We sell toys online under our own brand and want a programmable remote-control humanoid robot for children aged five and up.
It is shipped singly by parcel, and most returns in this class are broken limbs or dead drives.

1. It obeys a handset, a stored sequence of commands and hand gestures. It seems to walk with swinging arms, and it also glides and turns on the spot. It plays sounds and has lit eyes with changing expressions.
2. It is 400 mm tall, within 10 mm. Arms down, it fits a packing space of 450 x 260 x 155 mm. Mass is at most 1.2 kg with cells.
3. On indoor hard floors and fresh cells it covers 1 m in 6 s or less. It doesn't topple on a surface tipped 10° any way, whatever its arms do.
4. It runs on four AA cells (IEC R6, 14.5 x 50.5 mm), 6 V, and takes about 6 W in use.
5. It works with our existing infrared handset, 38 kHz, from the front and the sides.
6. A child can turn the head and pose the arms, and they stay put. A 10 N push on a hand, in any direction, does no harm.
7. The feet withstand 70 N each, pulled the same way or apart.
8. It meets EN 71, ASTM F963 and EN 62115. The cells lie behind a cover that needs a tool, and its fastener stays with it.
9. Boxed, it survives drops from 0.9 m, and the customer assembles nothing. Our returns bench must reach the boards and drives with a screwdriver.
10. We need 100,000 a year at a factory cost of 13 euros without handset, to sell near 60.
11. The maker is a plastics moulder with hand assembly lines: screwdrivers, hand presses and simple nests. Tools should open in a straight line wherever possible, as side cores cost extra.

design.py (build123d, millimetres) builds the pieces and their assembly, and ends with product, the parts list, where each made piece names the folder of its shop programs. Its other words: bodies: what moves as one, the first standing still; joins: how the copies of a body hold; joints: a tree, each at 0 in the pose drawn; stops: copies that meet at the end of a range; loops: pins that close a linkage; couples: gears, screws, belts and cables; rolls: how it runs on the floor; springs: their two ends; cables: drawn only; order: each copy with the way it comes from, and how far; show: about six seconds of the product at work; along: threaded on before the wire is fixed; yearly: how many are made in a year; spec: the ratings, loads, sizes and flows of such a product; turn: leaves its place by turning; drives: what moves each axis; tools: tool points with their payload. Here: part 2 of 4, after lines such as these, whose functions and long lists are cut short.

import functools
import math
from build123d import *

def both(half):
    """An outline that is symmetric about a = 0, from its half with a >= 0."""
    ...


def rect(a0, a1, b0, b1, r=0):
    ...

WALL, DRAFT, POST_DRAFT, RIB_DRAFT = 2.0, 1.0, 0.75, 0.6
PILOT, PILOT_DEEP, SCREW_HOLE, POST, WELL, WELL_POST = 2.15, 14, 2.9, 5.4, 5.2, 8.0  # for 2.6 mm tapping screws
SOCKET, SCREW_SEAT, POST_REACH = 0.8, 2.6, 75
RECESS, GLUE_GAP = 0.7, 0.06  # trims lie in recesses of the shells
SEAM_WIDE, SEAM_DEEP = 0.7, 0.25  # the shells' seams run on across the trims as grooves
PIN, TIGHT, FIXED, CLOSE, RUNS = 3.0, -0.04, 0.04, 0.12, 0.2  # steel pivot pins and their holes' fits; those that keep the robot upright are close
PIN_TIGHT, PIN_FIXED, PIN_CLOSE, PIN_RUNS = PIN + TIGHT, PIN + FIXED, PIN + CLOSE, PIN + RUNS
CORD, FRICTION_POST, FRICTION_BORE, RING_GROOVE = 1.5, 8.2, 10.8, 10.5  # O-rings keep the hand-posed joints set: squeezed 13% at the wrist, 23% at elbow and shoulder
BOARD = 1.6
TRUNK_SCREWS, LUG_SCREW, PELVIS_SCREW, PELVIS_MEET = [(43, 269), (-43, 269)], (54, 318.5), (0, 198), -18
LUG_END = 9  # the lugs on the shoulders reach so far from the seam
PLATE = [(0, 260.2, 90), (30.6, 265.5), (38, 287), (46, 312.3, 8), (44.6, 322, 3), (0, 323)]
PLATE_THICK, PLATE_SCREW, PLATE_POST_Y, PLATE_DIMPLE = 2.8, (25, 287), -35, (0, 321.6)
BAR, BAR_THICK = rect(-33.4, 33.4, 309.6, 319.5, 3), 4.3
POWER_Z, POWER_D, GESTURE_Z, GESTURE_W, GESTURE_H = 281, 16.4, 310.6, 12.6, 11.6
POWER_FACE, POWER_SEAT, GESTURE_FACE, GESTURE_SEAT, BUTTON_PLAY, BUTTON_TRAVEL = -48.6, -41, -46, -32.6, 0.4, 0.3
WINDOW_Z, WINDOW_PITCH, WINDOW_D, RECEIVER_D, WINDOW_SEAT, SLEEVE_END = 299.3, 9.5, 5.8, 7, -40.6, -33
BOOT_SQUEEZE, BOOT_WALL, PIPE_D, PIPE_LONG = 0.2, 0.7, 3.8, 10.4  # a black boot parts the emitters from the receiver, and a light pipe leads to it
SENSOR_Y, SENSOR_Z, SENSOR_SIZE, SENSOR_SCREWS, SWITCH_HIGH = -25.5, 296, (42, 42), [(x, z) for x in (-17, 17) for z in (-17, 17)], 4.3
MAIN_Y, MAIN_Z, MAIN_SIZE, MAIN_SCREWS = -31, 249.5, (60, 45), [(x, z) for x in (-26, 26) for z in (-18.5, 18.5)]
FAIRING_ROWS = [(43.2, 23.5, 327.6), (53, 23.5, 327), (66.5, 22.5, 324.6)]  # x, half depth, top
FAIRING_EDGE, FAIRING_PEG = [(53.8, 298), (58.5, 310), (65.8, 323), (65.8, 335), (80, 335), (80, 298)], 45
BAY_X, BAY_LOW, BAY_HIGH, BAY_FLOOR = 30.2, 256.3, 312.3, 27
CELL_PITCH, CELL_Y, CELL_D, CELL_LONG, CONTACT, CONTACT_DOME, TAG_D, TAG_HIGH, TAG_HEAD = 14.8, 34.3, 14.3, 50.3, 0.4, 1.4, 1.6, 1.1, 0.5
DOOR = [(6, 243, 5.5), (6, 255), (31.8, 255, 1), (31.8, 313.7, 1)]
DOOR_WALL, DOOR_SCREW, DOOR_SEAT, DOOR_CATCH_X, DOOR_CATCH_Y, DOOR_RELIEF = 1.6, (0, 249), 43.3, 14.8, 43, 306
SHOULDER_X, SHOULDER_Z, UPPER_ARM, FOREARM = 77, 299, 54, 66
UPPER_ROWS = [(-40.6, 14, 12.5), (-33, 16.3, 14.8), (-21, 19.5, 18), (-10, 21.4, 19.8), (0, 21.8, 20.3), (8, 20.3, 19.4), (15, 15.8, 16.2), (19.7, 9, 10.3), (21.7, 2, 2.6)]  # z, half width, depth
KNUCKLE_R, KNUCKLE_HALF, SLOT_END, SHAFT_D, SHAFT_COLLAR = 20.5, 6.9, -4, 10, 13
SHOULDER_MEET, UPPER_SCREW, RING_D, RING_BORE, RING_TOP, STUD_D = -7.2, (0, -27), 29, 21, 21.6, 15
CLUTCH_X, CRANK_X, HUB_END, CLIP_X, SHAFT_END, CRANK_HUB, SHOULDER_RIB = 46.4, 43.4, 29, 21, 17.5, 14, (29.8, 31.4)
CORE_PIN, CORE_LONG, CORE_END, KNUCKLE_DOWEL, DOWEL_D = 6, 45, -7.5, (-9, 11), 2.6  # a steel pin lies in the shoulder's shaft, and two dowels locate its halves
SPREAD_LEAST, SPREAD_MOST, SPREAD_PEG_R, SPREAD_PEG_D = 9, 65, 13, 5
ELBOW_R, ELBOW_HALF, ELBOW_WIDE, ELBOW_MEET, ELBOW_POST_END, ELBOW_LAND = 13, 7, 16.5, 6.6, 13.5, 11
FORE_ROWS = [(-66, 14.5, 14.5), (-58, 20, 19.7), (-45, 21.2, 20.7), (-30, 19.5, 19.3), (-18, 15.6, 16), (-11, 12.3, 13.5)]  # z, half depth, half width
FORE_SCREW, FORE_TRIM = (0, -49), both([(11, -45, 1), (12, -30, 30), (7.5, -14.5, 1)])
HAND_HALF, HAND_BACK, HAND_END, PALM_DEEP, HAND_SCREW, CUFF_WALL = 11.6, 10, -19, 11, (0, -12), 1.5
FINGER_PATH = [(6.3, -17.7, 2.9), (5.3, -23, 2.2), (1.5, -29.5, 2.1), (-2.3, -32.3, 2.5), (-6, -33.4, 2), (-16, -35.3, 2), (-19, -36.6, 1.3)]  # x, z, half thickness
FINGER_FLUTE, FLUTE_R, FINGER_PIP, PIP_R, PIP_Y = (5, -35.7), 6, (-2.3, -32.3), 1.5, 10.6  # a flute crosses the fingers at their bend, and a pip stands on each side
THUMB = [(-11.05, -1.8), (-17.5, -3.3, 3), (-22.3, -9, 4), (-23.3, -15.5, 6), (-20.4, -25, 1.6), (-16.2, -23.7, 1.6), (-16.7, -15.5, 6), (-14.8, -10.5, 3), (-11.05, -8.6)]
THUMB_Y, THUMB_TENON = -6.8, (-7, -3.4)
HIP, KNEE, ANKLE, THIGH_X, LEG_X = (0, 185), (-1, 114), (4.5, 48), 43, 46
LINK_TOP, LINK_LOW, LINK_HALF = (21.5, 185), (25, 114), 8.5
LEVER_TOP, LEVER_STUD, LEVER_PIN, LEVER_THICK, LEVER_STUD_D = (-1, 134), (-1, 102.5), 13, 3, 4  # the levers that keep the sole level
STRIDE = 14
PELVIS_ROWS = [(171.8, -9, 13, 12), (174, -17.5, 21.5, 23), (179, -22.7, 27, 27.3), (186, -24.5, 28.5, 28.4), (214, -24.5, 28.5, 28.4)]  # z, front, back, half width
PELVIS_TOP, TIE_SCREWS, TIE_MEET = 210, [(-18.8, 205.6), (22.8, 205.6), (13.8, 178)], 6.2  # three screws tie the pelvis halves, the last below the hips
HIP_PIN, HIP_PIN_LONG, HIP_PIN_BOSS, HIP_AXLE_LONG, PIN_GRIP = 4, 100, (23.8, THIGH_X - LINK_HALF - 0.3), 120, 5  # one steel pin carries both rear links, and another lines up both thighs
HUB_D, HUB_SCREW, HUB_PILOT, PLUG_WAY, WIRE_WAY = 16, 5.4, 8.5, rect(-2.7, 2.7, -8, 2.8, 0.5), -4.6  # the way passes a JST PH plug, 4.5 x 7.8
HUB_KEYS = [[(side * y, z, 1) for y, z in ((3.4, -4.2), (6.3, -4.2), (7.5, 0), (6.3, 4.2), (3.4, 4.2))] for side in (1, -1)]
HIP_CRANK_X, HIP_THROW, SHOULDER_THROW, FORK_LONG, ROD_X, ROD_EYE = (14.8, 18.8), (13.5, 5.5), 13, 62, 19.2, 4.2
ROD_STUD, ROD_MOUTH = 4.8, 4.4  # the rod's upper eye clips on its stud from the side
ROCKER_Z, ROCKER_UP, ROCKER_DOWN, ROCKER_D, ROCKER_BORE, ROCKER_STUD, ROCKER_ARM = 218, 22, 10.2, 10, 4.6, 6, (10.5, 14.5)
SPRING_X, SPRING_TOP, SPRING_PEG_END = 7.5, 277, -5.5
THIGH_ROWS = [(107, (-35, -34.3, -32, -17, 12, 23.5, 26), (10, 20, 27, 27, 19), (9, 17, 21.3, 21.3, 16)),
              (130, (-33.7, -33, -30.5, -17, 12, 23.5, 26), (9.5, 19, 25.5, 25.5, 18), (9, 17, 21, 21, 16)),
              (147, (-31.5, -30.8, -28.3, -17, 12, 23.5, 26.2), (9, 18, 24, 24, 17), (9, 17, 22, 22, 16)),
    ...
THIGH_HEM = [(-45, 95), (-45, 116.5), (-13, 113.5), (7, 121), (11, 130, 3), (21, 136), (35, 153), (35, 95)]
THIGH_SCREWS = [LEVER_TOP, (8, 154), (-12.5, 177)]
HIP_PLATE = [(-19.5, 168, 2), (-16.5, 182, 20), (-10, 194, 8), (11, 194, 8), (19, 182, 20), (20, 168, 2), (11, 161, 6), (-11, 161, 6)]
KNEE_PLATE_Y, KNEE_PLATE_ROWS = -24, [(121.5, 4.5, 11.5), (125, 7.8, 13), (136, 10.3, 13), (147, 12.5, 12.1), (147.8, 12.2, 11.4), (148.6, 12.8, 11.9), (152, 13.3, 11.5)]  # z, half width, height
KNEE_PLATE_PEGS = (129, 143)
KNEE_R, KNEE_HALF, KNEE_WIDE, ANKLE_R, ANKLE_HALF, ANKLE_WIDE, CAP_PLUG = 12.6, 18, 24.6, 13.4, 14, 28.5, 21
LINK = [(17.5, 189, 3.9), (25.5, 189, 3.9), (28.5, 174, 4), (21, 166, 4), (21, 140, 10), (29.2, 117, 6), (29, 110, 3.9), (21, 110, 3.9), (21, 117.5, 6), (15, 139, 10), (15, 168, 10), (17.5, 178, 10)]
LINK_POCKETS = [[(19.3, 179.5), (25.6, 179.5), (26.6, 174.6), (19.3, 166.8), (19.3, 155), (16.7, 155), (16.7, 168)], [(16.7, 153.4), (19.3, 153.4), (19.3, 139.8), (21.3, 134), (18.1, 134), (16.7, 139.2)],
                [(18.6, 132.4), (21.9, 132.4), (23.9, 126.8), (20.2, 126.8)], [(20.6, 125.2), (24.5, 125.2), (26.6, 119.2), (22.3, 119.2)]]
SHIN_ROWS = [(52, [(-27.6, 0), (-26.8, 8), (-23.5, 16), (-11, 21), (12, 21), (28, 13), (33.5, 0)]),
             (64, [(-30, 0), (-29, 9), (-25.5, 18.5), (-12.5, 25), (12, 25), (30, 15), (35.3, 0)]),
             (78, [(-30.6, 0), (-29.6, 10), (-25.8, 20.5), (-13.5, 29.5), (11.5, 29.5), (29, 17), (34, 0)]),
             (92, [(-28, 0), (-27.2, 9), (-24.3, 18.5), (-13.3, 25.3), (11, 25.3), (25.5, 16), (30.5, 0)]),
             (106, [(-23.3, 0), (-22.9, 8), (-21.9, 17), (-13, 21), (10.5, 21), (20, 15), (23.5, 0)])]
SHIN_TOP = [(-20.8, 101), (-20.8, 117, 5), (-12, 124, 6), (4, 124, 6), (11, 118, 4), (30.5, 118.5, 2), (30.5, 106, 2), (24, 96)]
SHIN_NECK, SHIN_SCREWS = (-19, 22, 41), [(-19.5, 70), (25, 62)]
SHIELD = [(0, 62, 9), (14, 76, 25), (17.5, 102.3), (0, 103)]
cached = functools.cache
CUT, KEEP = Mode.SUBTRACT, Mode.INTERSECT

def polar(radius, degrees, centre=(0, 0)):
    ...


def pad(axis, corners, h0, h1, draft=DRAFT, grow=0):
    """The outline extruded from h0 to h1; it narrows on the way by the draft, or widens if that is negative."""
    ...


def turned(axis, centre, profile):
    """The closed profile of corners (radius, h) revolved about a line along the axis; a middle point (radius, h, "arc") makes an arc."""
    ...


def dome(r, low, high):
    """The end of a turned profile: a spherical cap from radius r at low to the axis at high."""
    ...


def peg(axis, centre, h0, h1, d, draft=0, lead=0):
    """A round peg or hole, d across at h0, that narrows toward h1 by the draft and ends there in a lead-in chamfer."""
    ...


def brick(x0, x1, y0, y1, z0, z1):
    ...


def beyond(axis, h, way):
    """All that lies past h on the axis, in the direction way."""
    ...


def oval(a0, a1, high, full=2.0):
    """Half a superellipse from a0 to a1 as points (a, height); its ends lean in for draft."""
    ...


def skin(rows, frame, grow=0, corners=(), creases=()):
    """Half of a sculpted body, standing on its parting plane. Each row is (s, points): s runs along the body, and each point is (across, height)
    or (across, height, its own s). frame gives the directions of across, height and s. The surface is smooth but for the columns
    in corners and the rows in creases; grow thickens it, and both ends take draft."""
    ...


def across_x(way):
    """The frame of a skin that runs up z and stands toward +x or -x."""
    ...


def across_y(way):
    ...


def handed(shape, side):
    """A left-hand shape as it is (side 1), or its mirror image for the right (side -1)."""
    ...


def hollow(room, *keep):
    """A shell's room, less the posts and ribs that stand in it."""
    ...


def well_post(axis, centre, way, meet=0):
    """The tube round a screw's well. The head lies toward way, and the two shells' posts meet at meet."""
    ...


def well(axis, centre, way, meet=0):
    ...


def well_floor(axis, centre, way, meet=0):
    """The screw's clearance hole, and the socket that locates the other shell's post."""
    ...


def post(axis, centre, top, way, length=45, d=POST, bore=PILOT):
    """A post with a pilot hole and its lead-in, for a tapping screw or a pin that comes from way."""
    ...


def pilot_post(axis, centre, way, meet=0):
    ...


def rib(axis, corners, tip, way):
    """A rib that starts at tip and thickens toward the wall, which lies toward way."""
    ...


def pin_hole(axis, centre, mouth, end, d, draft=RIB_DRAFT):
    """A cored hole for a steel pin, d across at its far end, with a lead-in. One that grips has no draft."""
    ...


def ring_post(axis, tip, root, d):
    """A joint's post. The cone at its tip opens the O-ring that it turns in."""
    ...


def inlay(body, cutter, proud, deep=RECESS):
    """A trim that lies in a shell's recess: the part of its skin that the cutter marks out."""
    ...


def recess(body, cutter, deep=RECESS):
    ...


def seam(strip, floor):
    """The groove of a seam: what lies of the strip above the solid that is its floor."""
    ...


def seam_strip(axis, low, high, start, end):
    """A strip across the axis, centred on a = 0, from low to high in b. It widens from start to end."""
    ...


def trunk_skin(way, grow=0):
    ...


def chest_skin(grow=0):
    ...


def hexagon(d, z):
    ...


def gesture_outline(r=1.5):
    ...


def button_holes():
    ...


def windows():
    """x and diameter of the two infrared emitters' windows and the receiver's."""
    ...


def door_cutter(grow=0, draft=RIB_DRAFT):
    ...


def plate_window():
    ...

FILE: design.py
@cached
def plate_face():
    """The chest plate's outside, with its raised bar, its window and three dimples."""
    with BuildPart() as face:
        add(chest_skin(PLATE_THICK) & pad("y", both(PLATE), -14, -55, grow=-0.1))
        add(chest_skin(BAR_THICK) & pad("y", BAR, -28, -50, 4, 1))
        add([plate_window(), *button_holes(), *[peg("y", (side * PLATE_SCREW[0], PLATE_SCREW[1]), -52, -44.2, 2.4, 3) for side in (1, -1)]], mode=CUT)
        add(peg("y", PLATE_DIMPLE, -28, -45, 1.6, -DRAFT).cut(chest_skin(PLATE_THICK - 0.4)), mode=CUT)
    return face.part


def plate_posts():
    return [post("y", (side * PLATE_SCREW[0], PLATE_SCREW[1]), PLATE_POST_Y, 1, 8.3) for side in (1, -1)]


def make_chest_plate():
    with BuildPart() as plate:
        add(plate_face())
        add(chest_skin(GLUE_GAP), mode=CUT)
        add(plate_posts())
    return plate.part


def button(shape, flange, face, seat, z):
    """A hollow button with a flange behind the chest, and a stem that rests on its switch. The flange has play, so it can't hold the switch closed."""
    stem_end, seat = SENSOR_Y - SWITCH_HIGH, seat + BUTTON_PLAY
    with BuildPart() as key:
        add([pad("y", shape, seat, face, grow=0.15), pad("y", flange, seat, seat + 1.2, 0)])
        add(pad("y", shape, seat + 1.2, face + 1.7, grow=-1.3), mode=CUT)
        add(peg("y", (0, z), stem_end, face + 1, 2.8, -DRAFT))
    return key.part


def make_power_button():
    return button(hexagon(POWER_D, POWER_Z), hexagon(POWER_D + 3, POWER_Z), POWER_FACE, POWER_SEAT, POWER_Z)


def make_gesture_button():
    return button(gesture_outline(), rect(-GESTURE_W / 2 - 1.6, GESTURE_W / 2 + 1.6, GESTURE_Z - GESTURE_H / 2 - 0.2, GESTURE_Z + GESTURE_H / 2 + 0.2, 1), GESTURE_FACE, GESTURE_SEAT, GESTURE_Z)


def sensor_window(d):
    with BuildPart() as window:
        add(turned("z", (0, 0), [(0, 1.2), (d / 2 - 1.2, 1), (d / 2 - 1.1, 0), (d / 2 - 0.2, 0), (d / 2, 0.2), *dome(d / 2, 2.3, 3.2)]))
    return window.part


def make_emitter_window():
    return sensor_window(WINDOW_D)


def make_receiver_window():
    """Its stem pipes the handset's light, from whatever side it comes, to the receiver."""
    r = RECEIVER_D / 2
    with BuildPart() as window:
        add(turned("z", (0, 0), [(0, 0), (r - 0.2, 0), (r, 0.2), *dome(r, 2.3, 3.2)]))
        add(peg("z", (0, 0), 0, -PIPE_LONG, PIPE_D, RIB_DRAFT))
    return window.part


def boot_cells(wall=0):
    """The rooms of the two emitters and the receiver, each with a nose that reaches its window; with a wall, their outsides."""
    top, cells = SENSOR_Y - WINDOW_SEAT + BOOT_SQUEEZE, []
    for x, d in windows():
        base, nose = (4.35 if d == RECEIVER_D else 2.45) + wall * 1.2, d / 2 - 0.4 - BOOT_WALL + wall
        cells.append(turned("z", (x, 0), [(0, 0), (base, 0), (base - 0.05, 4.6 + wall / 2), (nose + 0.1, 6.7 + wall / 2), (nose, top), (0, top)]))
    return cells


def make_sensor_boot():
    """Squeezed between the sensor board and the windows, it lets no light pass from one room to the next."""
    with BuildPart() as boot:
        add([pad("z", rect(-WINDOW_PITCH - 4, WINDOW_PITCH + 4, -3.9, 3.9, 3), 0, 1.2, 0), *boot_cells(BOOT_WALL)])
        add(boot_cells(), mode=CUT)
    return boot.part


def circuit_board(size, screws):
    with BuildPart() as board:
        with BuildSketch():
            RectangleRounded(*size, 2)
            with Locations(*screws):
                Circle(SCREW_HOLE / 2, mode=CUT)
        extrude(amount=BOARD)
    return board.part


def make_main_board():
    return circuit_board(MAIN_SIZE, MAIN_SCREWS)


def make_sensor_board():
    return circuit_board(SENSOR_SIZE, SENSOR_SCREWS)


def make_switch_body():  # 6 x 6 tactile switch
    with BuildPart() as body:
        Box(6, 6, 3.5, align=(Align.CENTER, Align.CENTER, Align.MIN))
        add(peg("z", (0, 0), 2.3 - BUTTON_TRAVEL, 4, 3.6), mode=CUT)
    return body.part


def make_switch_plunger():
    with BuildPart() as plunger:
        add(peg("z", (0, 0), 2.3, SWITCH_HIGH, 3.5))
    return plunger.part


def door_catches():
    top = DOOR[-1][1]
    side = [(47, top - 1.4), (DOOR_CATCH_Y - 2.6, top - 1.2), (DOOR_CATCH_Y - 2.6, top - 0.1), (DOOR_CATCH_Y - 0.7, top + 0.7), (DOOR_CATCH_Y - 0.1, top + 0.7), (DOOR_CATCH_Y - 0.1, top - 0.01), (47, top - 0.08)]
    return [pad("x", side, x - 3, x + 3, 0) & pad("y", rect(x - 2, x + 2, 300, 320), 39, 48.3, -DRAFT) for x in (DOOR_CATCH_X, -DOOR_CATCH_X)]


def make_battery_door():
    top = CELL_Y + CELL_D / 2 + 0.2
    holders = [rib("y", rect(-28, 28, z - 0.6, z + 0.6), top, 1) for z in (272, 298)]  # they keep the cells down
    with BuildPart() as door:
        add(trunk_skin(1) & door_cutter())
        add(hollow(trunk_skin(1, -DOOR_WALL), *holders, peg("y", DOOR_SCREW, DOOR_SEAT, 60, 8.2, -DRAFT)), mode=CUT)
        add(door_catches())
        add([peg("y", DOOR_SCREW, DOOR_SEAT + 1.6, 60, WELL, -DRAFT), peg("y", DOOR_SCREW, DOOR_SEAT - 1, 50, SCREW_HOLE), door_slot()], mode=CUT)
    return door.part


def door_slot():
    return pad("y", rect(-29, -20, 309.8, 311, 0.5), 40, 60, -RIB_DRAFT)


def battery_contact(cells):
    """A bought plate with a dome (1) or a coil spring (-1) for each cell, as it sits squeezed into the cell. It stands on z = 0."""
    wide, spring = len(cells) * CELL_PITCH - 2.9, BAY_HIGH - BAY_LOW - CELL_LONG - CONTACT - CONTACT_DOME + 0.3
    behind = BAY_FLOOR - WALL - CELL_Y
    with BuildPart() as contact:
        add(brick(-wide / 2, wide / 2, BAY_FLOOR - CELL_Y, 4.5, 0, CONTACT))
        add(peg("y", (0, TAG_HIGH), BAY_FLOOR - CELL_Y + 1.5, behind, TAG_D))  # its rolled solder tag goes through the bay's floor
        add(peg("y", (0, TAG_HIGH), behind, behind - TAG_HEAD, TAG_D + 1.2, 0, 0.2))  # and is flared behind it
        for k, pole in enumerate(cells):
            x = (k - (len(cells) - 1) / 2) * CELL_PITCH
            add(turned("z", (x, 0), [(0, CONTACT), (2.6, CONTACT), (1.6, CONTACT + CONTACT_DOME), (0, CONTACT + CONTACT_DOME)] if pole > 0 else [(3, CONTACT), (3.7, CONTACT), (2.5, spring), (1.8, spring)]))
    return contact.part


def make_bridge_contact():
    return battery_contact((1, -1))


def make_top_contact():
    return battery_contact((-1, 1))


def make_plus_contact():
    return battery_contact((1,))


def make_minus_contact():
    return battery_contact((-1,))


def make_cell():
    with BuildPart() as cell:
        add(turned("z", (0, 0), [(0, 0), (6.75, 0), (CELL_D / 2, 0.5), (CELL_D / 2, 48.6), (6.75, 49.1), (2.55, 49.1), (2.55, CELL_LONG), (0, CELL_LONG)]))
    return cell.part


@cached
def fairing_skin(grow=0):
    rows = [(x, oval(-deep, deep, top - SHOULDER_Z, 3)) for x, deep, top in FAIRING_ROWS]
    rows = [(rows[0][0] + 2 * grow, rows[0][1]), rows[1], (rows[2][0] - 2 * grow, rows[2][1])]
    return skin(rows, ((0, 1, 0), (0, 0, 1), (1, 0, 0)), grow).moved(Pos(0, 0, SHOULDER_Z))


def fairing_hole():
    """The way for the screw's head through the back wall, and its hole in the tab."""
    r, seat = WELL / 2 + 0.15, LUG_END + WALL
    return turned("y", LUG_SCREW, [(0, LUG_END - 0.5), (SCREW_HOLE / 2, LUG_END - 0.5), (SCREW_HOLE / 2, seat), (r, seat), (r + 0.8, 60), (0, 60)])


def fairing_back():
    """Its hollow, its slanted outer edge, and the trunk that it sits on."""
    return [fairing_skin(-1.7), pad("y", FAIRING_EDGE, -40, 40, 0), trunk_skin(1, GLUE_GAP), trunk_skin(-1, GLUE_GAP)]


def fairing_peg():
    return peg("z", (FAIRING_PEG, 0), 326.6, 322, 3.2, DRAFT, 0.3)


def make_fairing(side=1):
    """The hood over a shoulder. The screw in the hole at its back holds its tab on the trunk's lug."""
    x, z = LUG_SCREW
    tab = pad("z", rect(x - 7, x + 4.5, LUG_END + 0.06, LUG_END + WALL + 0.1), z - 4.2, z + 10, -RIB_DRAFT)
    inside, *cutters = fairing_back()
    with BuildPart() as hood:
        add(fairing_skin())
        add(seam(seam_strip("z", FAIRING_PEG - 1, FAIRING_EDGE[2][0] + 0.15, 322, 330).moved(Rot(0, 0, -90)), fairing_skin().moved(Pos(0, 0, -SEAM_DEEP))), mode=CUT)
        for room in (hollow(inside, tab), *cutters, fairing_hole()):
            add(room, mode=CUT)
        add(fairing_peg())
    return handed(hood.part, side)


# ---------------------------------------------------------------- Arms


def knuckle_room():
    """The dish in a knuckle half, the channel in its shaft with the steel pin's bed, and the socket for the other half's dowel."""
    x, z = KNUCKLE_DOWEL
    standing = [*[peg("y", at, -1, KNUCKLE_HALF, d, -DRAFT) for at, d in (((0, 0), FRICTION_BORE + 2.6), ((x, z), DOWEL_D + 1.6), ((x, -z), DOWEL_D + 2.6))],
                pad("y", rect(-KNUCKLE_R, -4, -4.6, 4.6), -1, KNUCKLE_HALF, -DRAFT)]
    return [hollow(peg("y", (0, 0), -1, KNUCKLE_HALF - 1.8, 2 * (KNUCKLE_R - 1.8), 8), *standing), peg("x", (0, 0), -12, SHAFT_END - SHOULDER_X - 1, 4.8),
            peg("x", (0, 0), CORE_END + 0.15, CORE_END - CORE_LONG - 0.15, CORE_PIN + FIXED), pin_hole("y", (x, -z), 0, 4, DOWEL_D + 0.06)]


def make_knuckle_half():
    """Two of these, glued round a steel pin, make a shoulder's knuckle and its shaft, which points to -x. Its origin is the arm's sideways pivot."""
    r, clip, cone = SHAFT_D / 2, CLIP_X - SHOULDER_X, CLUTCH_X - SHOULDER_X
    shaft = [(0, -15), (SHAFT_COLLAR / 2, -15), (SHAFT_COLLAR / 2, -22.9), (r + 0.3, -23.05), (r, -23.35), (r, cone + 3.6), (10, cone + 3.1), (10, cone + 1.3), (r, cone),  # the clutch cone
             (r, clip + 0.05), (4, clip), (4, clip - 1.05), (r, clip - 1.1), (r, clip - 2.7), (r - 0.6, clip - 3.3), (0, SHAFT_END - SHOULDER_X)]
    with BuildPart() as half:
        add(peg("y", (0, 0), 0, KNUCKLE_HALF, 2 * KNUCKLE_R, 8))
        add(turned("x", (0, 0), shaft) & beyond("y", 0, 1))
        for room in knuckle_room():
            add(room, mode=CUT)
        add(peg("y", KNUCKLE_DOWEL, 0, -2.5, DOWEL_D, DRAFT, 0.4))
        add([peg("y", (0, 0), 0, KNUCKLE_HALF, FRICTION_POST + 0.5, POST_DRAFT), peg("y", (0, 0), 0, 1, RING_GROOVE)], mode=CUT)
        with BuildSketch(Plane.XZ):  # the ends of these slots stop the arm
            for way in (1, -1):
                SlotArc(Edge.make_three_point_arc(*[polar(SPREAD_PEG_R, way * (angle - 90)) for angle in (SPREAD_LEAST, 40, SPREAD_MOST)]), SPREAD_PEG_D + 0.2)
        extrude(amount=-KNUCKLE_HALF, mode=CUT)
    return half.part


@cached
def upper_skin(way, grow=0):
    return skin([(z, oval(-wide, wide, deep, 2.3)) for z, wide, deep in UPPER_ROWS], across_y(way), grow)


def elbow_drum(way):
    """The middle knuckle of the elbow. In front its neck stops the bent forearm; behind, a lug stops the straight one."""
    land = ELBOW_LAND - 0.05
    drum = peg("x", (0, -UPPER_ARM), -10, 10, 2 * ELBOW_R).fuse(brick(-10, 10, -land if way < 0 else 0, 0 if way < 0 else land, -UPPER_ARM + (5 if way < 0 else 0), 15 - UPPER_ARM))
    drum = drum & pad("y", rect(-ELBOW_HALF, ELBOW_HALF, -75, 16 - UPPER_ARM), 0, way * 15, RIB_DRAFT)
    lug = pad("y", rect(-3, 3, -UPPER_ARM - land - 0.1, -UPPER_ARM - 6), 5, 12, RIB_DRAFT)
    return drum.fuse(lug) if way > 0 else drum


def elbow_pockets(way):
    inside = peg("x", (0, -UPPER_ARM), -10, 10, 2 * (ELBOW_R - WALL)).fuse(brick(-10, 10, -9, 9, -UPPER_ARM, 18 - UPPER_ARM))
    return [pad("y", rect(side * 2.1, side * (ELBOW_HALF - 1.8), -75, 17 - UPPER_ARM), 0, way * 15, RIB_DRAFT) & inside for side in (1, -1)]


def upper_openings(way):
    """The slot for the knuckle with room for its rim, and the elbow's bore with the groove for its O-ring."""
    gap = KNUCKLE_HALF + 0.3
    r, groove = FRICTION_POST / 2 + 0.3, RING_GROOVE / 2
    return [pad("y", rect(-30, 30, SLOT_END, 30), 0, way * gap), peg("y", (0, 0), 0, way * (gap - 0.05), 2 * KNUCKLE_R + 0.6, 8),
            turned("x", (0, -UPPER_ARM), [(0, -9), (r, -9), (r, -1.05), (groove, -0.95), (groove, 0.95), (r, 1.05), (r, 9), (0, 9)])]


def ring_cutter(grow=0):
    return turned("y", (0, 0), [(RING_BORE / 2 - grow + 0.1, -12), (RING_D / 2 + grow, -12), (RING_D / 2 + grow + 0.2, -28), (RING_BORE / 2 - grow - 0.1, -28)])


def upper_front_skin(grow=0):
    return upper_skin(-1, grow)


def stud_socket():
    """The stud's seat, with a relief for its gate mark."""
    floor, r = 0.7 - RING_TOP, STUD_D / 2 + 0.075
    return turned("y", (0, 0), [(0, floor + 0.3), (1.2, floor + 0.3), (1.5, floor), (r, floor), (r, -30), (0, -30)])


def spread_stop(way):
    """A peg that runs in the knuckle's slot, and the rib that backs it."""
    return [peg("y", (0, -SPREAD_PEG_R), way * (KNUCKLE_HALF - 2.4), way * 30, SPREAD_PEG_D, -POST_DRAFT), rib("y", rect(-7, 7, -SPREAD_PEG_R - 1, 1 - SPREAD_PEG_R), way * (KNUCKLE_HALF + 0.6), way)]


def make_upper_arm_front():
    stop, web = spread_stop(-1)
    posts = [pilot_post("y", (0, 0), 1, SHOULDER_MEET), pilot_post("y", UPPER_SCREW, 1), stop]
    with BuildPart() as shell:
        add([upper_front_skin(), elbow_drum(-1)])
        add(recess(upper_front_skin, ring_cutter()), mode=CUT)
        add(turned("y", (0, 0), [(0, -16), (RING_BORE / 2 - 0.15, -16), (RING_BORE / 2 - 0.3, 0.6 - RING_TOP), (RING_BORE / 2 - 1.2, -RING_TOP), (0, -RING_TOP)]))
        add(upper_openings(-1), mode=CUT)
        add(hollow(upper_front_skin(-WALL), *posts, web), mode=CUT)
        add([*elbow_pockets(-1), stud_socket()], mode=CUT)
        add([p & beyond("y", -KNUCKLE_HALF - 0.4, 1) for p in posts])
    return shell.part


def make_upper_arm_back():
    journal = ring_post("y", SHOULDER_MEET, 30, FRICTION_POST - 0.17)
    stop, web = spread_stop(1)
    with BuildPart() as shell:
        add([upper_skin(1), elbow_drum(1), turned("y", (0, 0), [(0, 16), (10.5, 16), (10.3, 19.6), (8.6, 21.2), (0, 21.7)])])
        add(upper_openings(1), mode=CUT)
        add(hollow(upper_skin(1, -WALL), journal, stop, web, well_post("y", UPPER_SCREW, 1)), mode=CUT)
        add([p & beyond("y", KNUCKLE_HALF + 0.4, -1) for p in (journal, stop)])
        add([*elbow_pockets(1), *[cut("y", at, 1, meet) for at, meet in (((0, 0), SHOULDER_MEET), (UPPER_SCREW, 0)) for cut in (well, well_floor)]], mode=CUT)
    return shell.part


def make_shoulder_ring():
    with BuildPart() as ring:
        add(inlay(upper_front_skin, ring_cutter(-0.1), 0.6))
    return ring.part


def make_shoulder_stud():
    with BuildPart() as stud:
        add(turned("z", (0, 0), [(0, 0), (STUD_D / 2, 0), *dome(STUD_D / 2, 1.3, 2.2)]))
    return stud.part


@cached
def fore_skin(way, grow=0):
    return skin([(z, oval(-deep, deep, wide, 2.25)) for z, deep, wide in FORE_ROWS], across_x(way), grow, creases=(1,))


def fore_outer_skin(grow=0):
    return fore_skin(1, grow)


def cup(way, centre, near, far, r, draft=DRAFT):
    """A joint's knuckle on a shell, from near to far along x. A cap covers it."""
    return peg("x", centre, way * near, way * far, 2 * r, draft)


def cup_room(way, centre, near):
    return peg("x", centre, way * (near + WALL), way * 45, CAP_PLUG + 0.05, -RIB_DRAFT)


def fore_openings(way):
    return [peg("x", (0, 0), 0, way * (ELBOW_HALF + 0.3), 2 * ELBOW_R + 0.8, DRAFT), peg("z", (0, 0), -FOREARM - 2, -FOREARM + 3, FRICTION_BORE)]


def fore_roof(way):
    """The forearm's wall under the elbow's middle knuckle."""
    return peg("x", (0, 0), 0, way * 25, 2 * (ELBOW_R + WALL), -DRAFT)


def trim_cutter(grow=0):
    return pad("x", FORE_TRIM, 8, 25, -DRAFT, grow)


def make_forearm_outer():
    screw = pilot_post("x", FORE_SCREW, -1)
    with BuildPart() as shell:
        add([fore_skin(1), cup(1, (0, 0), ELBOW_HALF + 0.3, ELBOW_WIDE, ELBOW_R)])
        add([hollow(fore_skin(1, -WALL), screw, fore_roof(1)), *fore_openings(1), cup_room(1, (0, 0), ELBOW_HALF + 0.3), recess(fore_outer_skin, trim_cutter())], mode=CUT)
        add([screw & beyond("x", 0, -1), peg("x", (0, 0), ELBOW_MEET - SOCKET, ELBOW_HALF + 1, POST, -POST_DRAFT), peg("x", (0, 0), ELBOW_HALF + 2, ELBOW_POST_END, POST, POST_DRAFT)])
        add(peg("x", (0, 0), ELBOW_MEET - SOCKET, ELBOW_POST_END, PILOT, POST_DRAFT), mode=CUT)
    return shell.part

def make_forearm_inner():
    with BuildPart() as shell:
        add([fore_skin(-1), cup(-1, (0, 0), ELBOW_HALF + 0.3, ELBOW_WIDE, ELBOW_R)])
        add([hollow(fore_skin(-1, -WALL), well_post("x", FORE_SCREW, -1), fore_roof(-1)), *fore_openings(-1), cup_room(-1, (0, 0), ELBOW_HALF + 0.3)], mode=CUT)
        add(ring_post("x", ELBOW_MEET, -ELBOW_HALF - 1, FRICTION_POST - 0.12))
        add([cut("x", at, -1, meet) for at, meet in (((0, 0), ELBOW_MEET), (FORE_SCREW, 0)) for cut in (well, well_floor)], mode=CUT)
    return shell.part


def make_forearm_trim():
    with BuildPart() as trim:
        add(inlay(fore_outer_skin, trim_cutter(-0.1), 0.4))
    return trim.part


def cap_profile(r, high):
    """From the inside of the plug that is glued in the knuckle, round to the top of the chamfered rim."""
    plug = CAP_PLUG / 2
    return [(plug - 1.5, high - 1.8), (plug - 1.4, -2.6), (plug - 0.3, -2.6), (plug + 0.04, -2.2), (plug + 0.04, 0), (r, 0), (r - 0.05, 0.9), (r - 2.6, high)]


def make_elbow_cap():
    with BuildPart() as cap:
        add(turned("z", (0, 0), [(0, 1.8), *cap_profile(ELBOW_R + 0.5, 3.6), (ELBOW_R - 2.7, 3.6), (ELBOW_R - 2.8, 3.9), (0, 3.9)]))
        with BuildSketch(Plane.XY.offset(3.9)):
            SlotOverall(14, 3.2)
        extrude(amount=-0.9, mode=CUT)
    return cap.part


def make_elbow_disc():
    with BuildPart() as disc:
        add(turned("z", (0, 0), [(WELL / 2, 1.6), *cap_profile(ELBOW_R + 0.2, 3.4), (WELL / 2, 3.4)]))
    return disc.part


def wrist_peg(way):
    """Half of the peg that turns in the forearm, with its O-ring groove, its flange and the cone that opens the ring."""
    r, groove = FRICTION_BORE / 2 - 0.15, FRICTION_POST / 2
    return turned("z", (0, 0), [(0, -1.5), (r, -1.5), (r, 0.1), (groove, 0.2), (groove, 1.8), (r, 1.9), (r, 2.5), (6.2, 2.7), (6.2, 3.8), (3.7, 7.4), (0, 7.8)]) & beyond("x", 0, way)


def hand_block(x, grow=0, end=HAND_END):
    return pad("x", rect(-HAND_HALF, HAND_HALF, end, -0.4, 1.5), 0, x, grow=grow)


def wrist_bore():
    return peg("z", (0, 0), -4, 9, 4.6)


def finger_section(k):
    x, z, half = FINGER_PATH[k]
    before, after = (FINGER_PATH[max(k - 1, 0)], FINGER_PATH[k + 1]) if k + 1 < len(FINGER_PATH) else ((x + 1, z), (x, z))
    out, pitch = Vector(before[1] - after[1], 0, after[0] - before[0]).normalized(), (HAND_HALF - 0.9) / 2

    def at(n, lift):
        return Vector(x, n * pitch, z) + out * (lift * half)

    edges = [Edge.make_three_point_arc(at(n, way * 0.45), at(n + 0.5, way), at(n + 1, way * 0.45)) for way in (1, -1) for n in range(-2, 2)]
    return Wire(edges + [Edge.make_three_point_arc(at(side * 2, 0.45), at(side * 2.07, 0), at(side * 2, -0.45)) for side in (1, -1)])


def make_hand():
    """The back of the hand with its four curled fingers. Its origin is the wrist, and its back faces +x."""
    with BuildPart() as hand:
        add([hand_block(HAND_BACK), wrist_peg(1)])
        add(Solid.make_loft([finger_section(k) for k in range(len(FINGER_PATH))], ruled=True))
        add(peg("y", FINGER_FLUTE, -15, 15, 2 * FLUTE_R), mode=CUT)
        add([turned("y", FINGER_PIP, [(0, side * (PIP_Y - 1)), (PIP_R, side * PIP_Y), (PIP_R * 0.8, side * (PIP_Y + PIP_R * 0.6), "arc"), (0, side * (PIP_Y + PIP_R))]) for side in (1, -1)])
        add([hand_block(HAND_BACK - 1.8, -1.8), wrist_bore(), peg("x", HAND_SCREW, 5, 12, POST + 0.6)], mode=CUT)
    return hand.part


def palm_body(wall=0):
    slope = [(1, 1), (-PALM_DEEP + wall, 1), (-PALM_DEEP + wall, -9 + wall / 2), (-3.5 + wall, HAND_END - 1 + wall / 2), (1, HAND_END - 1)]
    return hand_block(-PALM_DEEP - 1, -wall) & pad("y", slope, -15, 15, 0)


def make_palm(side=1):
    with BuildPart() as palm:
        add([palm_body(), wrist_peg(-1)])
        add([hollow(palm_body(1.8), well_post("x", HAND_SCREW, -1)), wrist_bore(), well("x", HAND_SCREW, -1), well_floor("x", HAND_SCREW, -1)], mode=CUT)
        add(pad("x", rect(THUMB_Y - 2.05, THUMB_Y + 2.05, THUMB_TENON[0] - 0.05, THUMB_TENON[1] + 0.05), -8, -13, 0), mode=CUT)
    return handed(palm.part, side)


def make_thumb():
    pockets = [[(-12.8, -3.8), (-16.8, -4.8), (-17.8, -6), (-15.2, -8.9), (-12.8, -7.6)], [(-18.9, -7.3), (-20.8, -9.6), (-21.5, -14.4), (-17.9, -14.4), (-16.3, -10.2)], [(-21.5, -16), (-19.5, -22.8), (-17.9, -22.3), (-18.2, -16)]]
    with BuildPart() as thumb:
        for way in (1, -1):
            add(pad("y", THUMB, 0, way * 3, 5))
            add([pad("y", pocket, way * 0.9, way * 3, 0, -0.1) for pocket in pockets], mode=CUT)
        add(brick(THUMB[0][0] - 0.5, -8.6, -2, 2, *THUMB_TENON))  # its root and this tenon are glued to the palm
    return thumb.part


def cuff_body(grow=0):
    return pad("x", rect(-HAND_HALF - 0.5, HAND_HALF + 0.5, -40, 20), -12, HAND_BACK + 0.05 + grow, grow=grow)


def cuff_sides():
    """What is left of the cuff's walls, seen along y."""
    return pad("y", [(-10.5, -0.9), (13, -0.5), (13, HAND_END - 0.2), (-2.5, HAND_END + 0.1), (-3.5, -12.5, 4), (-10.5, -7)], -20, 20, 0)


def make_cuff():
    with BuildPart() as cuff:
        add(cuff_body(CUFF_WALL))
        fillet(cuff.edges().filter_by(Axis.Z).group_by(Axis.X)[-1], 2.4)
        add(cuff_body(CUFF_WALL + SEAM_DEEP) & beyond("x", 0, -1))  # the seam is a step here, so that it draws
        add(cuff_body(), mode=CUT)
        add(cuff_sides(), mode=KEEP)
        add(post("x", HAND_SCREW, -SOCKET, -1, HAND_BACK + SOCKET + 0.2))
    return cuff.part


def make_shoulder_crank():
    """Its axis is x, and its stud lies toward -y. A spring presses its hollow cone on the knuckle's."""
    r = SHAFT_D / 2 + 0.15
    with BuildPart() as crank:
        add(turned("x", (0, 0), [(r, CLUTCH_X + 0.04), (10, CLUTCH_X + 1.3), (10.1, CRANK_X), (CRANK_HUB / 2 + 0.15, CRANK_X), (CRANK_HUB / 2 - 0.03, HUB_END), (r + 0.22, HUB_END)]))
        add(pad("x", [(-8, 5.5), (-SHOULDER_THROW - 3.6, 3.4, 3), (-SHOULDER_THROW - 3.6, -3.4, 3), (-8, -5.5)], CRANK_X, CRANK_X + 2.8, 0))
        add(peg("x", (-SHOULDER_THROW, 0), CRANK_X, CRANK_X - 3.4, ROD_STUD, DRAFT, 0.3))
        add(peg("x", (-SHOULDER_THROW, 0), CRANK_X - 3.4, CRANK_X + 3, PILOT, POST_DRAFT), mode=CUT)
    return crank.part


def rod_length():
    return math.dist((HIP[0] + HIP_THROW[0], HIP[1] + HIP_THROW[1]), (-SHOULDER_THROW, SHOULDER_Z))


def rod_line():
    """The cranked line of an arm rod's inner face, as (x, z)."""
    top = CRANK_X - 3.2
    return [(ROD_X, -6), (ROD_X, 26), (top, rod_length() - 7), (top, rod_length() + 6)]


def make_arm_rod():
    """It stands on the hip crank's stud at its origin, where the pelvis wall keeps it. The mouth of its upper eye lies across its load."""
    long, (foot, knee, *head) = rod_length(), rod_line()
    back = [(ROD_X + thick, z) for thick, z in ((3, foot[1]), (3, 4.5), (ROD_EYE, 8), (ROD_EYE, knee[1]))] + [(x + 3, z) for x, z in head]  # thickest at its bend
    with BuildPart() as rod:
        add(pad("y", rod_line() + back[::-1], -10, 10, 0))
        add(pad("x", both([(3.9, -3.9, 3.8), (3.9, 3.5, 5), (2.9, 7, 5), (2.9, long - 8, 5), (4.8, long - 3.5, 5), (4.8, long + 4.8, 4.7)]), ROD_X, CRANK_X, RIB_DRAFT, 0.15), mode=KEEP)
        add(peg("x", (0, 0), ROD_X + 3, ROD_X + ROD_EYE, 7.2, DRAFT))
        add([peg("x", (0, 0), ROD_X, ROD_X + 7, 4.3, POST_DRAFT), peg("x", (0, long), CRANK_X - 4, CRANK_X, ROD_STUD + 0.25)], mode=CUT)
        add(pad("x", [(y, long + z) for z, y in both([(ROD_MOUTH / 2, 0), (ROD_MOUTH / 2, 2.4), (ROD_MOUTH / 2 + 1.5, 6)])], CRANK_X - 4, CRANK_X, 0), mode=CUT)
    return rod.part


# ---------------------------------------------------------------- Hips and legs


def swung(point, centre, degrees):
    """A point (y, z) turned about a line along x."""
    return polar(math.dist(point, centre), heading(centre, point) + degrees, centre)


def heading(start, end):
    return math.degrees(math.atan2(end[1] - start[1], end[0] - start[0]))


def four_bar(a, ra, b, rb, near):
    """The pin that lies ra from a and rb from b, on the side of near."""
    span = math.dist(a, b)
    opening = math.degrees(math.acos((ra**2 + span**2 - rb**2) / (2 * ra * span)))
    return min((polar(ra, heading(a, b) + way * opening, a) for way in (1, -1)), key=lambda p: math.dist(p, near))


def in_fork(fork, stud):
    """The rocker's angle, when a hip crank stands at that angle and the stud lies that far above the rocker's pivot."""
    return fork + math.degrees(math.asin((ROCKER_Z - HIP[1]) * math.sin(math.radians(fork)) / stud))


def rocker_angle(left_hip):
    return in_fork(left_hip, ROCKER_UP)


def right_hip(left_hip):
    return heading(HIP, swung((HIP[0], ROCKER_Z - ROCKER_DOWN), (HIP[0], ROCKER_Z), rocker_angle(left_hip))) - 90


def leg_linkage(hip):
    """Pivots and angles of a leg whose thigh has swung by hip: the rear link tilts the shin about a sixth as far, and two levers keep the foot level."""
    knee = swung(KNEE, HIP, hip)
    low = four_bar(knee, math.dist(KNEE, LINK_LOW), LINK_TOP, math.dist(LINK_TOP, LINK_LOW), (knee[0] + 30, knee[1]))
    shin = heading(knee, low) - heading(KNEE, LINK_LOW)
    ankle, stud = polar(math.dist(KNEE, ANKLE), heading(KNEE, ANKLE) + shin, knee), swung(LEVER_STUD, HIP, hip)
    return dict(hip=hip, knee=knee, low=low, ankle=ankle, stud=stud, shin=shin, link=heading(LINK_TOP, low) - heading(LINK_TOP, LINK_LOW), foot=heading(ankle, stud) - heading(ANKLE, LEVER_STUD))


def arm_linkage(hip, side):
    """The rod's two pins and the shoulder crank's angle. The rod crosses over, so each arm swings against the leg on its side."""
    low, rest = swung((HIP[0] + side * HIP_THROW[0], HIP[1] + HIP_THROW[1]), HIP, hip), (-side * SHOULDER_THROW, SHOULDER_Z)
    top = four_bar((0, SHOULDER_Z), SHOULDER_THROW, low, rod_length(), rest)
    return dict(low=low, top=top, rod=heading(low, top) - 90, crank=(heading((0, SHOULDER_Z), top) - heading((0, SHOULDER_Z), rest) + 180) % 360 - 180)


@cached
def pelvis_skin(grow=0):
    return skin([(z, oval(front, back, wide, 5)) for z, front, back, wide in PELVIS_ROWS], across_x(1), grow, creases=(1, 3))


def pelvis_openings():
    return [pad("x", rect(-40, 40, PELVIS_TOP - 0.4, 230), 0, 35, RIB_DRAFT), peg("y", PELVIS_SCREW, 0, 35, WELL_POST + 1.5), peg("y", PELVIS_SCREW, 0, -35, POST + 0.5),
            peg("x", LINK_TOP, 15, HIP_PIN_BOSS[1] - PIN_GRIP, HIP_PIN + 1.4, DRAFT)]


def hip_bore():
    return peg("x", HIP, HIP_CRANK_X[1], 30, HUB_D, -DRAFT)


def link_pin_hole():
    return peg("x", LINK_TOP, HIP_PIN_BOSS[1], HIP_PIN_BOSS[1] - PIN_GRIP, HIP_PIN + TIGHT, 0, -0.4)


def make_pelvis(side=1):
    """Three screws go through wells in the right half into posts of the left one."""
    *top, (y, z) = TIE_SCREWS
    ties = [pilot_post("x", at, -1, -TIE_MEET) if side > 0 else well_post("x", at, 1, TIE_MEET) for at in TIE_SCREWS]
    webs = [rib("x", rect(a + math.copysign(1.7, a), a + math.copysign(5, a), b - 1.9, b + 1.9), 0.3, 1) for a, b in top if side > 0]
    webs.append(rib("x", rect(y - 2.2, y + 2.2, z - 6, z - 1.4), 0.3, 1) if side > 0 else rib("x", rect(y - 3.2, y + 3.2, z - 6, z - 1.4), TIE_MEET, 1))
    with BuildPart() as half:
        add([pelvis_skin(), peg("x", LINK_TOP, 20, HIP_PIN_BOSS[1], HIP_PIN + 4.9, DRAFT)])
        add(hollow(pelvis_skin(-WALL), peg("x", HIP, HIP_CRANK_X[1] + 0.3, 40, HUB_D + 3.6, -DRAFT), peg("x", LINK_TOP, HIP_PIN_BOSS[0], 40, HIP_PIN + 4.4, -DRAFT), *ties, *webs), mode=CUT)
        add([*pelvis_openings(), hip_bore(), link_pin_hole()], mode=CUT)
        if side > 0:
            add([p & beyond("x", 0, -1) for p in ties])
        else:
            add([cut("x", at, 1, TIE_MEET) for at in TIE_SCREWS for cut in (well, well_floor)], mode=CUT)
    return handed(half.part, side)


def make_hip_crank():
    """Keyed to a thigh's hub. A slot in its arm works the rocker, the upper one on the left and the lower one on the right; its stud works the arm rod,
    and the motor's leads are laid into the notch below the hip axle."""
    (inner, outer), (y, z), slot = HIP_CRANK_X, HIP_THROW, (ROCKER_STUD + CLOSE) / 2
    pivot, lean = (0, ROCKER_Z - HIP[1]), rocker_angle(STRIDE)
    runs = [sorted(math.hypot(*polar(reach, 90 + angle, pivot)) for angle in (0, lean)) for reach in (ROCKER_UP, -ROCKER_DOWN)]
    shape = [(-10.3, -8, 7), (-1.3, -8, 0.6), (-1.3, WIRE_WAY + 1.2, 1), (1.3, WIRE_WAY + 1.2, 1), (1.3, -8, 0.6), (10.3, -8, 7), (10.3, z - 4.3, 1.5), (y + 3.5, z - 3.3, 3), (y + 3.5, z + 3.4, 3),
             (8.8, 12, 4), (7.4, 30, 20), (6.4, FORK_LONG, 6), (-6.4, FORK_LONG, 6), (-7.4, 30, 20), (-10.3, 6, 10)]
    with BuildPart() as crank:
        add(pad("x", shape, inner, outer, RIB_DRAFT))
        add(peg("x", HIP_THROW, outer, ROD_X + ROD_EYE + 1.1, 4.1, POST_DRAFT, 0.3))
        add([peg("x", (0, 0), outer, inner, HIP_PIN + RUNS, RIB_DRAFT, -0.4), peg("x", (0, HUB_SCREW), inner, outer, SCREW_HOLE, -RIB_DRAFT)], mode=CUT)
        add([pad("x", key, outer, inner, DRAFT, 0.06) for key in HUB_KEYS], mode=CUT)
        add([pad("x", rect(-slot, slot, low - slot - 0.4, high + slot + 0.4, slot - 0.1), inner, outer, -RIB_DRAFT) for low, high in runs], mode=CUT)
    return crank.part


def rocker_bores():
    """Through its shaft and into both studs, all from the left."""
    inner, end = ROCKER_ARM[0], HIP_CRANK_X[1] + 0.1
    return [peg("x", (0, 0), end, -end, ROCKER_BORE, RIB_DRAFT), peg("x", (0, ROCKER_UP), end, inner + 1.5, 2.6, RIB_DRAFT), peg("x", (0, -ROCKER_DOWN), 0.5 - inner, 1.5 - end, 2.6, RIB_DRAFT)]


def make_rocker():
    """It turns about x. Its upper stud runs in the left hip crank and its lower stud in the right one, so the legs swing against each other.
    With 70 N on each foot its shaft bears 2.6 N m, at 14 MPa of shear."""
    (inner, outer), r = ROCKER_ARM, ROCKER_D / 2
    with BuildPart() as rocker:
        add(peg("x", (0, 0), -outer, outer, ROCKER_D))
        for side, reach in ((1, ROCKER_UP), (-1, -ROCKER_DOWN)):
            arm = pad("x", [(-r, 0), (r, 0), (r, reach + side * r, r - 0.1), (-r, reach + side * r, r - 0.1)], 0, side * 20, 0)
            add([arm & pad("y", rect(side * inner, side * outer, -30, 30), 0, way * r, RIB_DRAFT) for way in (1, -1)])
            add(peg("x", (0, reach), side * (outer - 1), side * (HIP_CRANK_X[1] + 0.1), ROCKER_STUD, 0, 0.5))
        add(turned("x", (0, ROCKER_UP), [(0, inner + 1), (1.3, inner + 1), (1.3, SPRING_X - 1.2), (2.1, SPRING_X - 1.3), (2.1, SPRING_X - 2.4), (0, SPRING_X - 2.4)]))  # for the spring's hook
        add(rocker_bores(), mode=CUT)
    return rocker.part


@cached
def thigh_skin(way, grow=0):
    rows = [(z, list(zip(ys, (0, *(outer if way > 0 else inner), 0)))) for z, ys, outer, inner in THIGH_ROWS]
    return skin(rows, across_x(way), grow, (2, 3, 4), (3, 4, 6))


def thigh_outer_skin(grow=0):
    return thigh_skin(1, grow)


def knee_knuckle(way):
    """Where a thigh shell's knee knuckle starts and ends."""
    return KNEE_HALF + 0.4 + way * (LEG_X - THIGH_X), KNEE_WIDE + way * (LEG_X - THIGH_X)


def thigh_openings(way, side):
    """The hem above the knee, the window for the rear link and its pivot, and notches for the knee plate's pegs."""
    window = pad("x", [(14.5, 205), (14.5, 163), (22, 159.5), (35, 159.5), (35, 205)], 0, way * (LINK_HALF + 0.7))
    stub = [] if way > 0 else [pad("x", [(14.3, 205), (15.5, 175.3), (35, 173), (35, 205)], 0, -20)]
    driver = [] if side > 0 else [peg("x", swung(TIE_SCREWS[-1], HIP, -STRIDE / 2), 0, way * 35, 9.8, DRAFT)]  # to the lowest pelvis screw; the hip plate covers it
    return [pad("x", THIGH_HEM, 0, way * 35), window, *stub, *driver, *[peg("y", (0, z), -26, -40, 3.1) for z in KNEE_PLATE_PEGS]]


def hip_plate_cutter(grow=0):
    return pad("x", HIP_PLATE, 12, 35, -DRAFT, grow)


def knee_wells(way):
    """The cup for the knee's cap, round the boss for its pin, and the pin's hole: tight in the outer shell."""
    near, far = knee_knuckle(way)
    return [cup_room(way, KNEE, near).cut(peg("x", KNEE, 0, way * (near + 4), 7.6, DRAFT)), pin_hole("x", KNEE, way * near, way * far, PIN_TIGHT if way > 0 else PIN_FIXED, 0)]


def make_thigh_outer(side=1):
    near, far = knee_knuckle(1)
    posts, end = [pilot_post("x", at, -1) for at in THIGH_SCREWS], HIP_AXLE_LONG / 2 - THIGH_X
    seat = pin_hole("x", HIP, end - PIN_GRIP, end, HIP_PIN + TIGHT, 0) if side > 0 else pin_hole("x", HIP, end - PIN_GRIP, end + 0.8, HIP_PIN + CLOSE)
    boss = hollow(peg("x", HIP, end - PIN_GRIP, 40, 2 * HIP_PIN, -POST_DRAFT), seat, peg("x", HIP, end - 1, end + 6.5, HIP_PIN - 1, POST_DRAFT))  # the hip axle is fast in the left one and turns in the right
    with BuildPart() as shell:
        add(thigh_skin(1))
        add([hollow(thigh_skin(1, -WALL), *posts, boss), *thigh_openings(1, side), recess(thigh_outer_skin, hip_plate_cutter())], mode=CUT)
        add([cup(1, KNEE, near, far, KNEE_R, -DRAFT), *[p & beyond("x", 0, -1) for p in posts]])
        add(knee_wells(1), mode=CUT)
    return handed(shell.part, side)


def hub_room(grow=0):
    return peg("x", HIP, -5, HIP_CRANK_X[1] - THIGH_X + WALL - grow, HUB_D - 3.4 + 2 * grow, DRAFT)


def hub_pilot():
    end = HIP_CRANK_X[1] - THIGH_X
    return peg("x", (HIP[0], HIP[1] + HUB_SCREW), end, end + HUB_PILOT, PILOT, POST_DRAFT)


def plug_way():
    """The window in the hub's end. The motor's plug goes through it before the hip axle does."""
    end = HIP_CRANK_X[1] - THIGH_X
    return pad("x", PLUG_WAY, end + WALL + 0.1, end - 0.1).moved(Pos(0, *HIP)) & peg("x", HIP, -5, end - 1, HUB_D - 3.6, DRAFT)


def make_thigh_inner(side=1):
    near, far = knee_knuckle(-1)
    end = HIP_CRANK_X[1] - THIGH_X
    with BuildPart() as shell:
        add([thigh_skin(-1), peg("x", HIP, -12.5, end, HUB_D + 0.2, DRAFT, 0.3)])  # the hip's hollow journal
        add([pad("x", key, end, HIP_CRANK_X[0] + 0.2 - THIGH_X).moved(Pos(0, *HIP)) for key in HUB_KEYS])
        add(hollow(thigh_skin(-1, -WALL).fuse(hub_room()), *[well_post("x", at, -1) for at in THIGH_SCREWS], peg("x", (HIP[0], HIP[1] + HUB_SCREW), end + HUB_PILOT, end - 1, POST - 0.5, -RIB_DRAFT)), mode=CUT)
        add([*thigh_openings(-1, side), hub_pilot(), plug_way()], mode=CUT)
        add(cup(-1, KNEE, near, far, KNEE_R, -DRAFT))
        add([*knee_wells(-1), *[cut("x", at, -1) for at in THIGH_SCREWS for cut in (well, well_floor)]], mode=CUT)
    return handed(shell.part, side)


def make_hip_plate(side=1):
    with BuildPart() as plate:
        add(inlay(thigh_outer_skin, hip_plate_cutter(-0.1), 1.1))
    return handed(plate.part, side)


@cached
def knee_plate_skin():
    return skin([(z, oval(-wide, wide, high, 3)) for z, wide, high in KNEE_PLATE_ROWS], across_y(-1), creases=(1, 3, 4, 5)).moved(Pos(0, KNEE_PLATE_Y, 0))


def knee_plate_face():
    low, high = KNEE_PLATE_ROWS[0][0] + 0.5, KNEE_PLATE_ROWS[-1][0] - 0.5
    return knee_plate_skin().cut(seam(seam_strip("y", low, high, -33, -40), knee_plate_skin().moved(Pos(0, SEAM_DEEP, 0))))


def knee_plate_room():
    return pad("y", both([(3.5, 134), (5.5, 148)]), -20, KNEE_PLATE_Y - 9.7, 8, 2)


def knee_plate_back():
    """The thigh's front that it sits on, and its hollow."""
    return [thigh_skin(1, GLUE_GAP), handed(thigh_skin(1, GLUE_GAP), -1), knee_plate_room()]


def knee_plate_pegs():
    return [peg("y", (0, z), -35, -29.3, 3, RIB_DRAFT, 0.3) for z in KNEE_PLATE_PEGS]


def make_knee_plate():
    with BuildPart() as plate:
        add(knee_plate_face())
        add(knee_plate_back(), mode=CUT)
        add(knee_plate_pegs())
    return plate.part


def make_leg_link():
    with BuildPart() as link:
        for way in (1, -1):
            add(pad("x", LINK, 0, way * LINK_HALF, RIB_DRAFT))
            add([pad("x", pocket, way * 1, way * LINK_HALF, -RIB_DRAFT, -0.1) for pocket in LINK_POCKETS], mode=CUT)
            add([pin_hole("x", at, way * LINK_HALF, 0, d + CLOSE) for at, d in ((LINK_TOP, HIP_PIN), (LINK_LOW, PIN))], mode=CUT)
    return link.part


def make_knee_lever():
    """Held by a post of the thigh and the knee pin at its origin; its stud works the ankle lever."""
    top, stud = LEVER_TOP[1] - KNEE[1], LEVER_STUD[1] - KNEE[1]
    with BuildPart() as lever:
        add(pad("x", both([(3.6, stud - 3.6, 3.4), (5, 0), (5, top + 5, 4.9)]), 0, LEVER_THICK, 0))
        add(peg("x", (0, stud), LEVER_THICK, 2 * LEVER_THICK + 0.3, LEVER_STUD_D, DRAFT, 0.3))
        add([peg("x", (0, 0), 0, LEVER_THICK, PIN_FIXED, 0, -0.4), peg("x", (0, top), 0, LEVER_THICK, POST - 0.06, -POST_DRAFT, -0.5)], mode=CUT)
    return lever.part


def make_ankle_lever():
    """Held by two pins of the foot; its origin is the ankle."""
    long, slot = math.dist(ANKLE, LEVER_STUD), (LEVER_STUD_D + CLOSE) / 2
    with BuildPart() as lever:
        add(pad("x", both([(4.5, -LEVER_PIN - 4.5, 4.4), (6.5, 0, 10), (5, long + 4, 1), (slot, long + 4, 0.6), (slot, long - 3, 1.8)]), 0, LEVER_THICK, 0))
        add([peg("x", (0, z), 0, LEVER_THICK, d, 0, -0.4) for z, d in ((0, PIN_FIXED), (-LEVER_PIN, PIN_TIGHT))], mode=CUT)
    return lever.part


@cached
def shin_skin(way, grow=0):
    return skin(SHIN_ROWS, across_x(way), grow, (2, 3, 4), (2,))


def shin_ends(way, wall=0):
    """The block between the knee's knuckles, and the neck that goes into the foot."""
    front, back, low = SHIN_NECK
    block = pad("x", SHIN_TOP, 0, way * (KNEE_HALF - wall), grow=-wall)
    if way > 0:  # behind the knee it narrows toward the rear link
        block = block.cut(pad("z", [(KNEE_HALF + 1, 10), (KNEE_HALF - 7, 34), (30, 34)], 90, 130, 0, wall))
    return [block, pad("x", rect(front, back, low, 60, 3), 0, way * (ANKLE_HALF - wall), grow=-wall)]


def shin_scoops(way, wall=0):
    """Room for the knuckles of thigh and foot."""
    return [peg("x", at, way * (half - wall), way * 40, 2 * (r + 0.6 + wall), -3) for at, half, r in ((KNEE, KNEE_HALF, KNEE_R), (ANKLE, ANKLE_HALF, ANKLE_R))]


def shin_openings(way):
    """For the rear link, the levers and the leads."""
    front, back, low = SHIN_NECK
    return [pad("x", [(-13, 130), (-13, 115), (20, 115), (26, 108.5), (36, 108.5), (36, 130)], 0, way * (LINK_HALF + 0.6 - way * (LEG_X - THIGH_X))),
            pad("x", rect(front + 4, back - 4, low - 3, low + 4), 0, way * (ANKLE_HALF - WALL - 0.1))]


def shin_pivots(way):
    """Each pivot's place, where its boss starts and where its hole ends, and the size of the hole."""
    link = LINK_HALF + 0.3 - way * (LEG_X - THIGH_X)
    return [(KNEE, 0.3 if way > 0 else LEG_X - THIGH_X + 0.3, KNEE_HALF, PIN_CLOSE), (ANKLE, LEVER_THICK + 0.6 if way > 0 else 0, ANKLE_HALF, PIN_CLOSE),
            (LINK_LOW, link, link + 3.4, PIN_TIGHT if way > 0 else PIN_FIXED)]


def make_shin(way, side=1):
    """way: 1 for the outer shell, -1 for the inner one."""
    posts = [pilot_post("x", at, -1) if way > 0 else well_post("x", at, -1) for at in SHIN_SCREWS]
    bosses = [peg("x", at, way * start, way * 40, 7, -POST_DRAFT) for at, start, _, _ in shin_pivots(way)]
    with BuildPart() as shell:
        add([shin_skin(way), *shin_ends(way), shin_skin(way, 1) & pad("y", both(SHIELD), -15, -40, 10, 2)])
        add(shin_scoops(way), mode=CUT)
        add([hollow(hollow(shin_skin(way, -WALL), *shin_scoops(way, WALL)).fuse(*shin_ends(way, WALL)), *posts, *bosses)], mode=CUT)
        add(shin_openings(way), mode=CUT)
        add(bosses[2] & shin_ends(way, 1)[0])
        add([pin_hole("x", at, way * start, way * end, d, RIB_DRAFT * (d > PIN)) for at, start, end, d in shin_pivots(way)], mode=CUT)
        if way > 0:
            add([p & beyond("x", 0, -1) for p in posts])
        else:
            add([cut("x", at, -1) for at in SHIN_SCREWS for cut in (well, well_floor)], mode=CUT)
    return handed(shell.part, side)


def make_joint_cap():
    """It covers a knee or an ankle and keeps its pin in."""
    r = KNEE_R + 0.3
    with BuildPart() as cap:
        add(turned("z", (0, 0), [(0, -1.8), (1.6, -1.8), (1.7, 3), (6, 1.5), *cap_profile(r, 3.2), (r - 4.3, 3.2), (r - 5, 2.6), *dome(r - 5.8, 3.2, 5.1)]))
    return cap.part
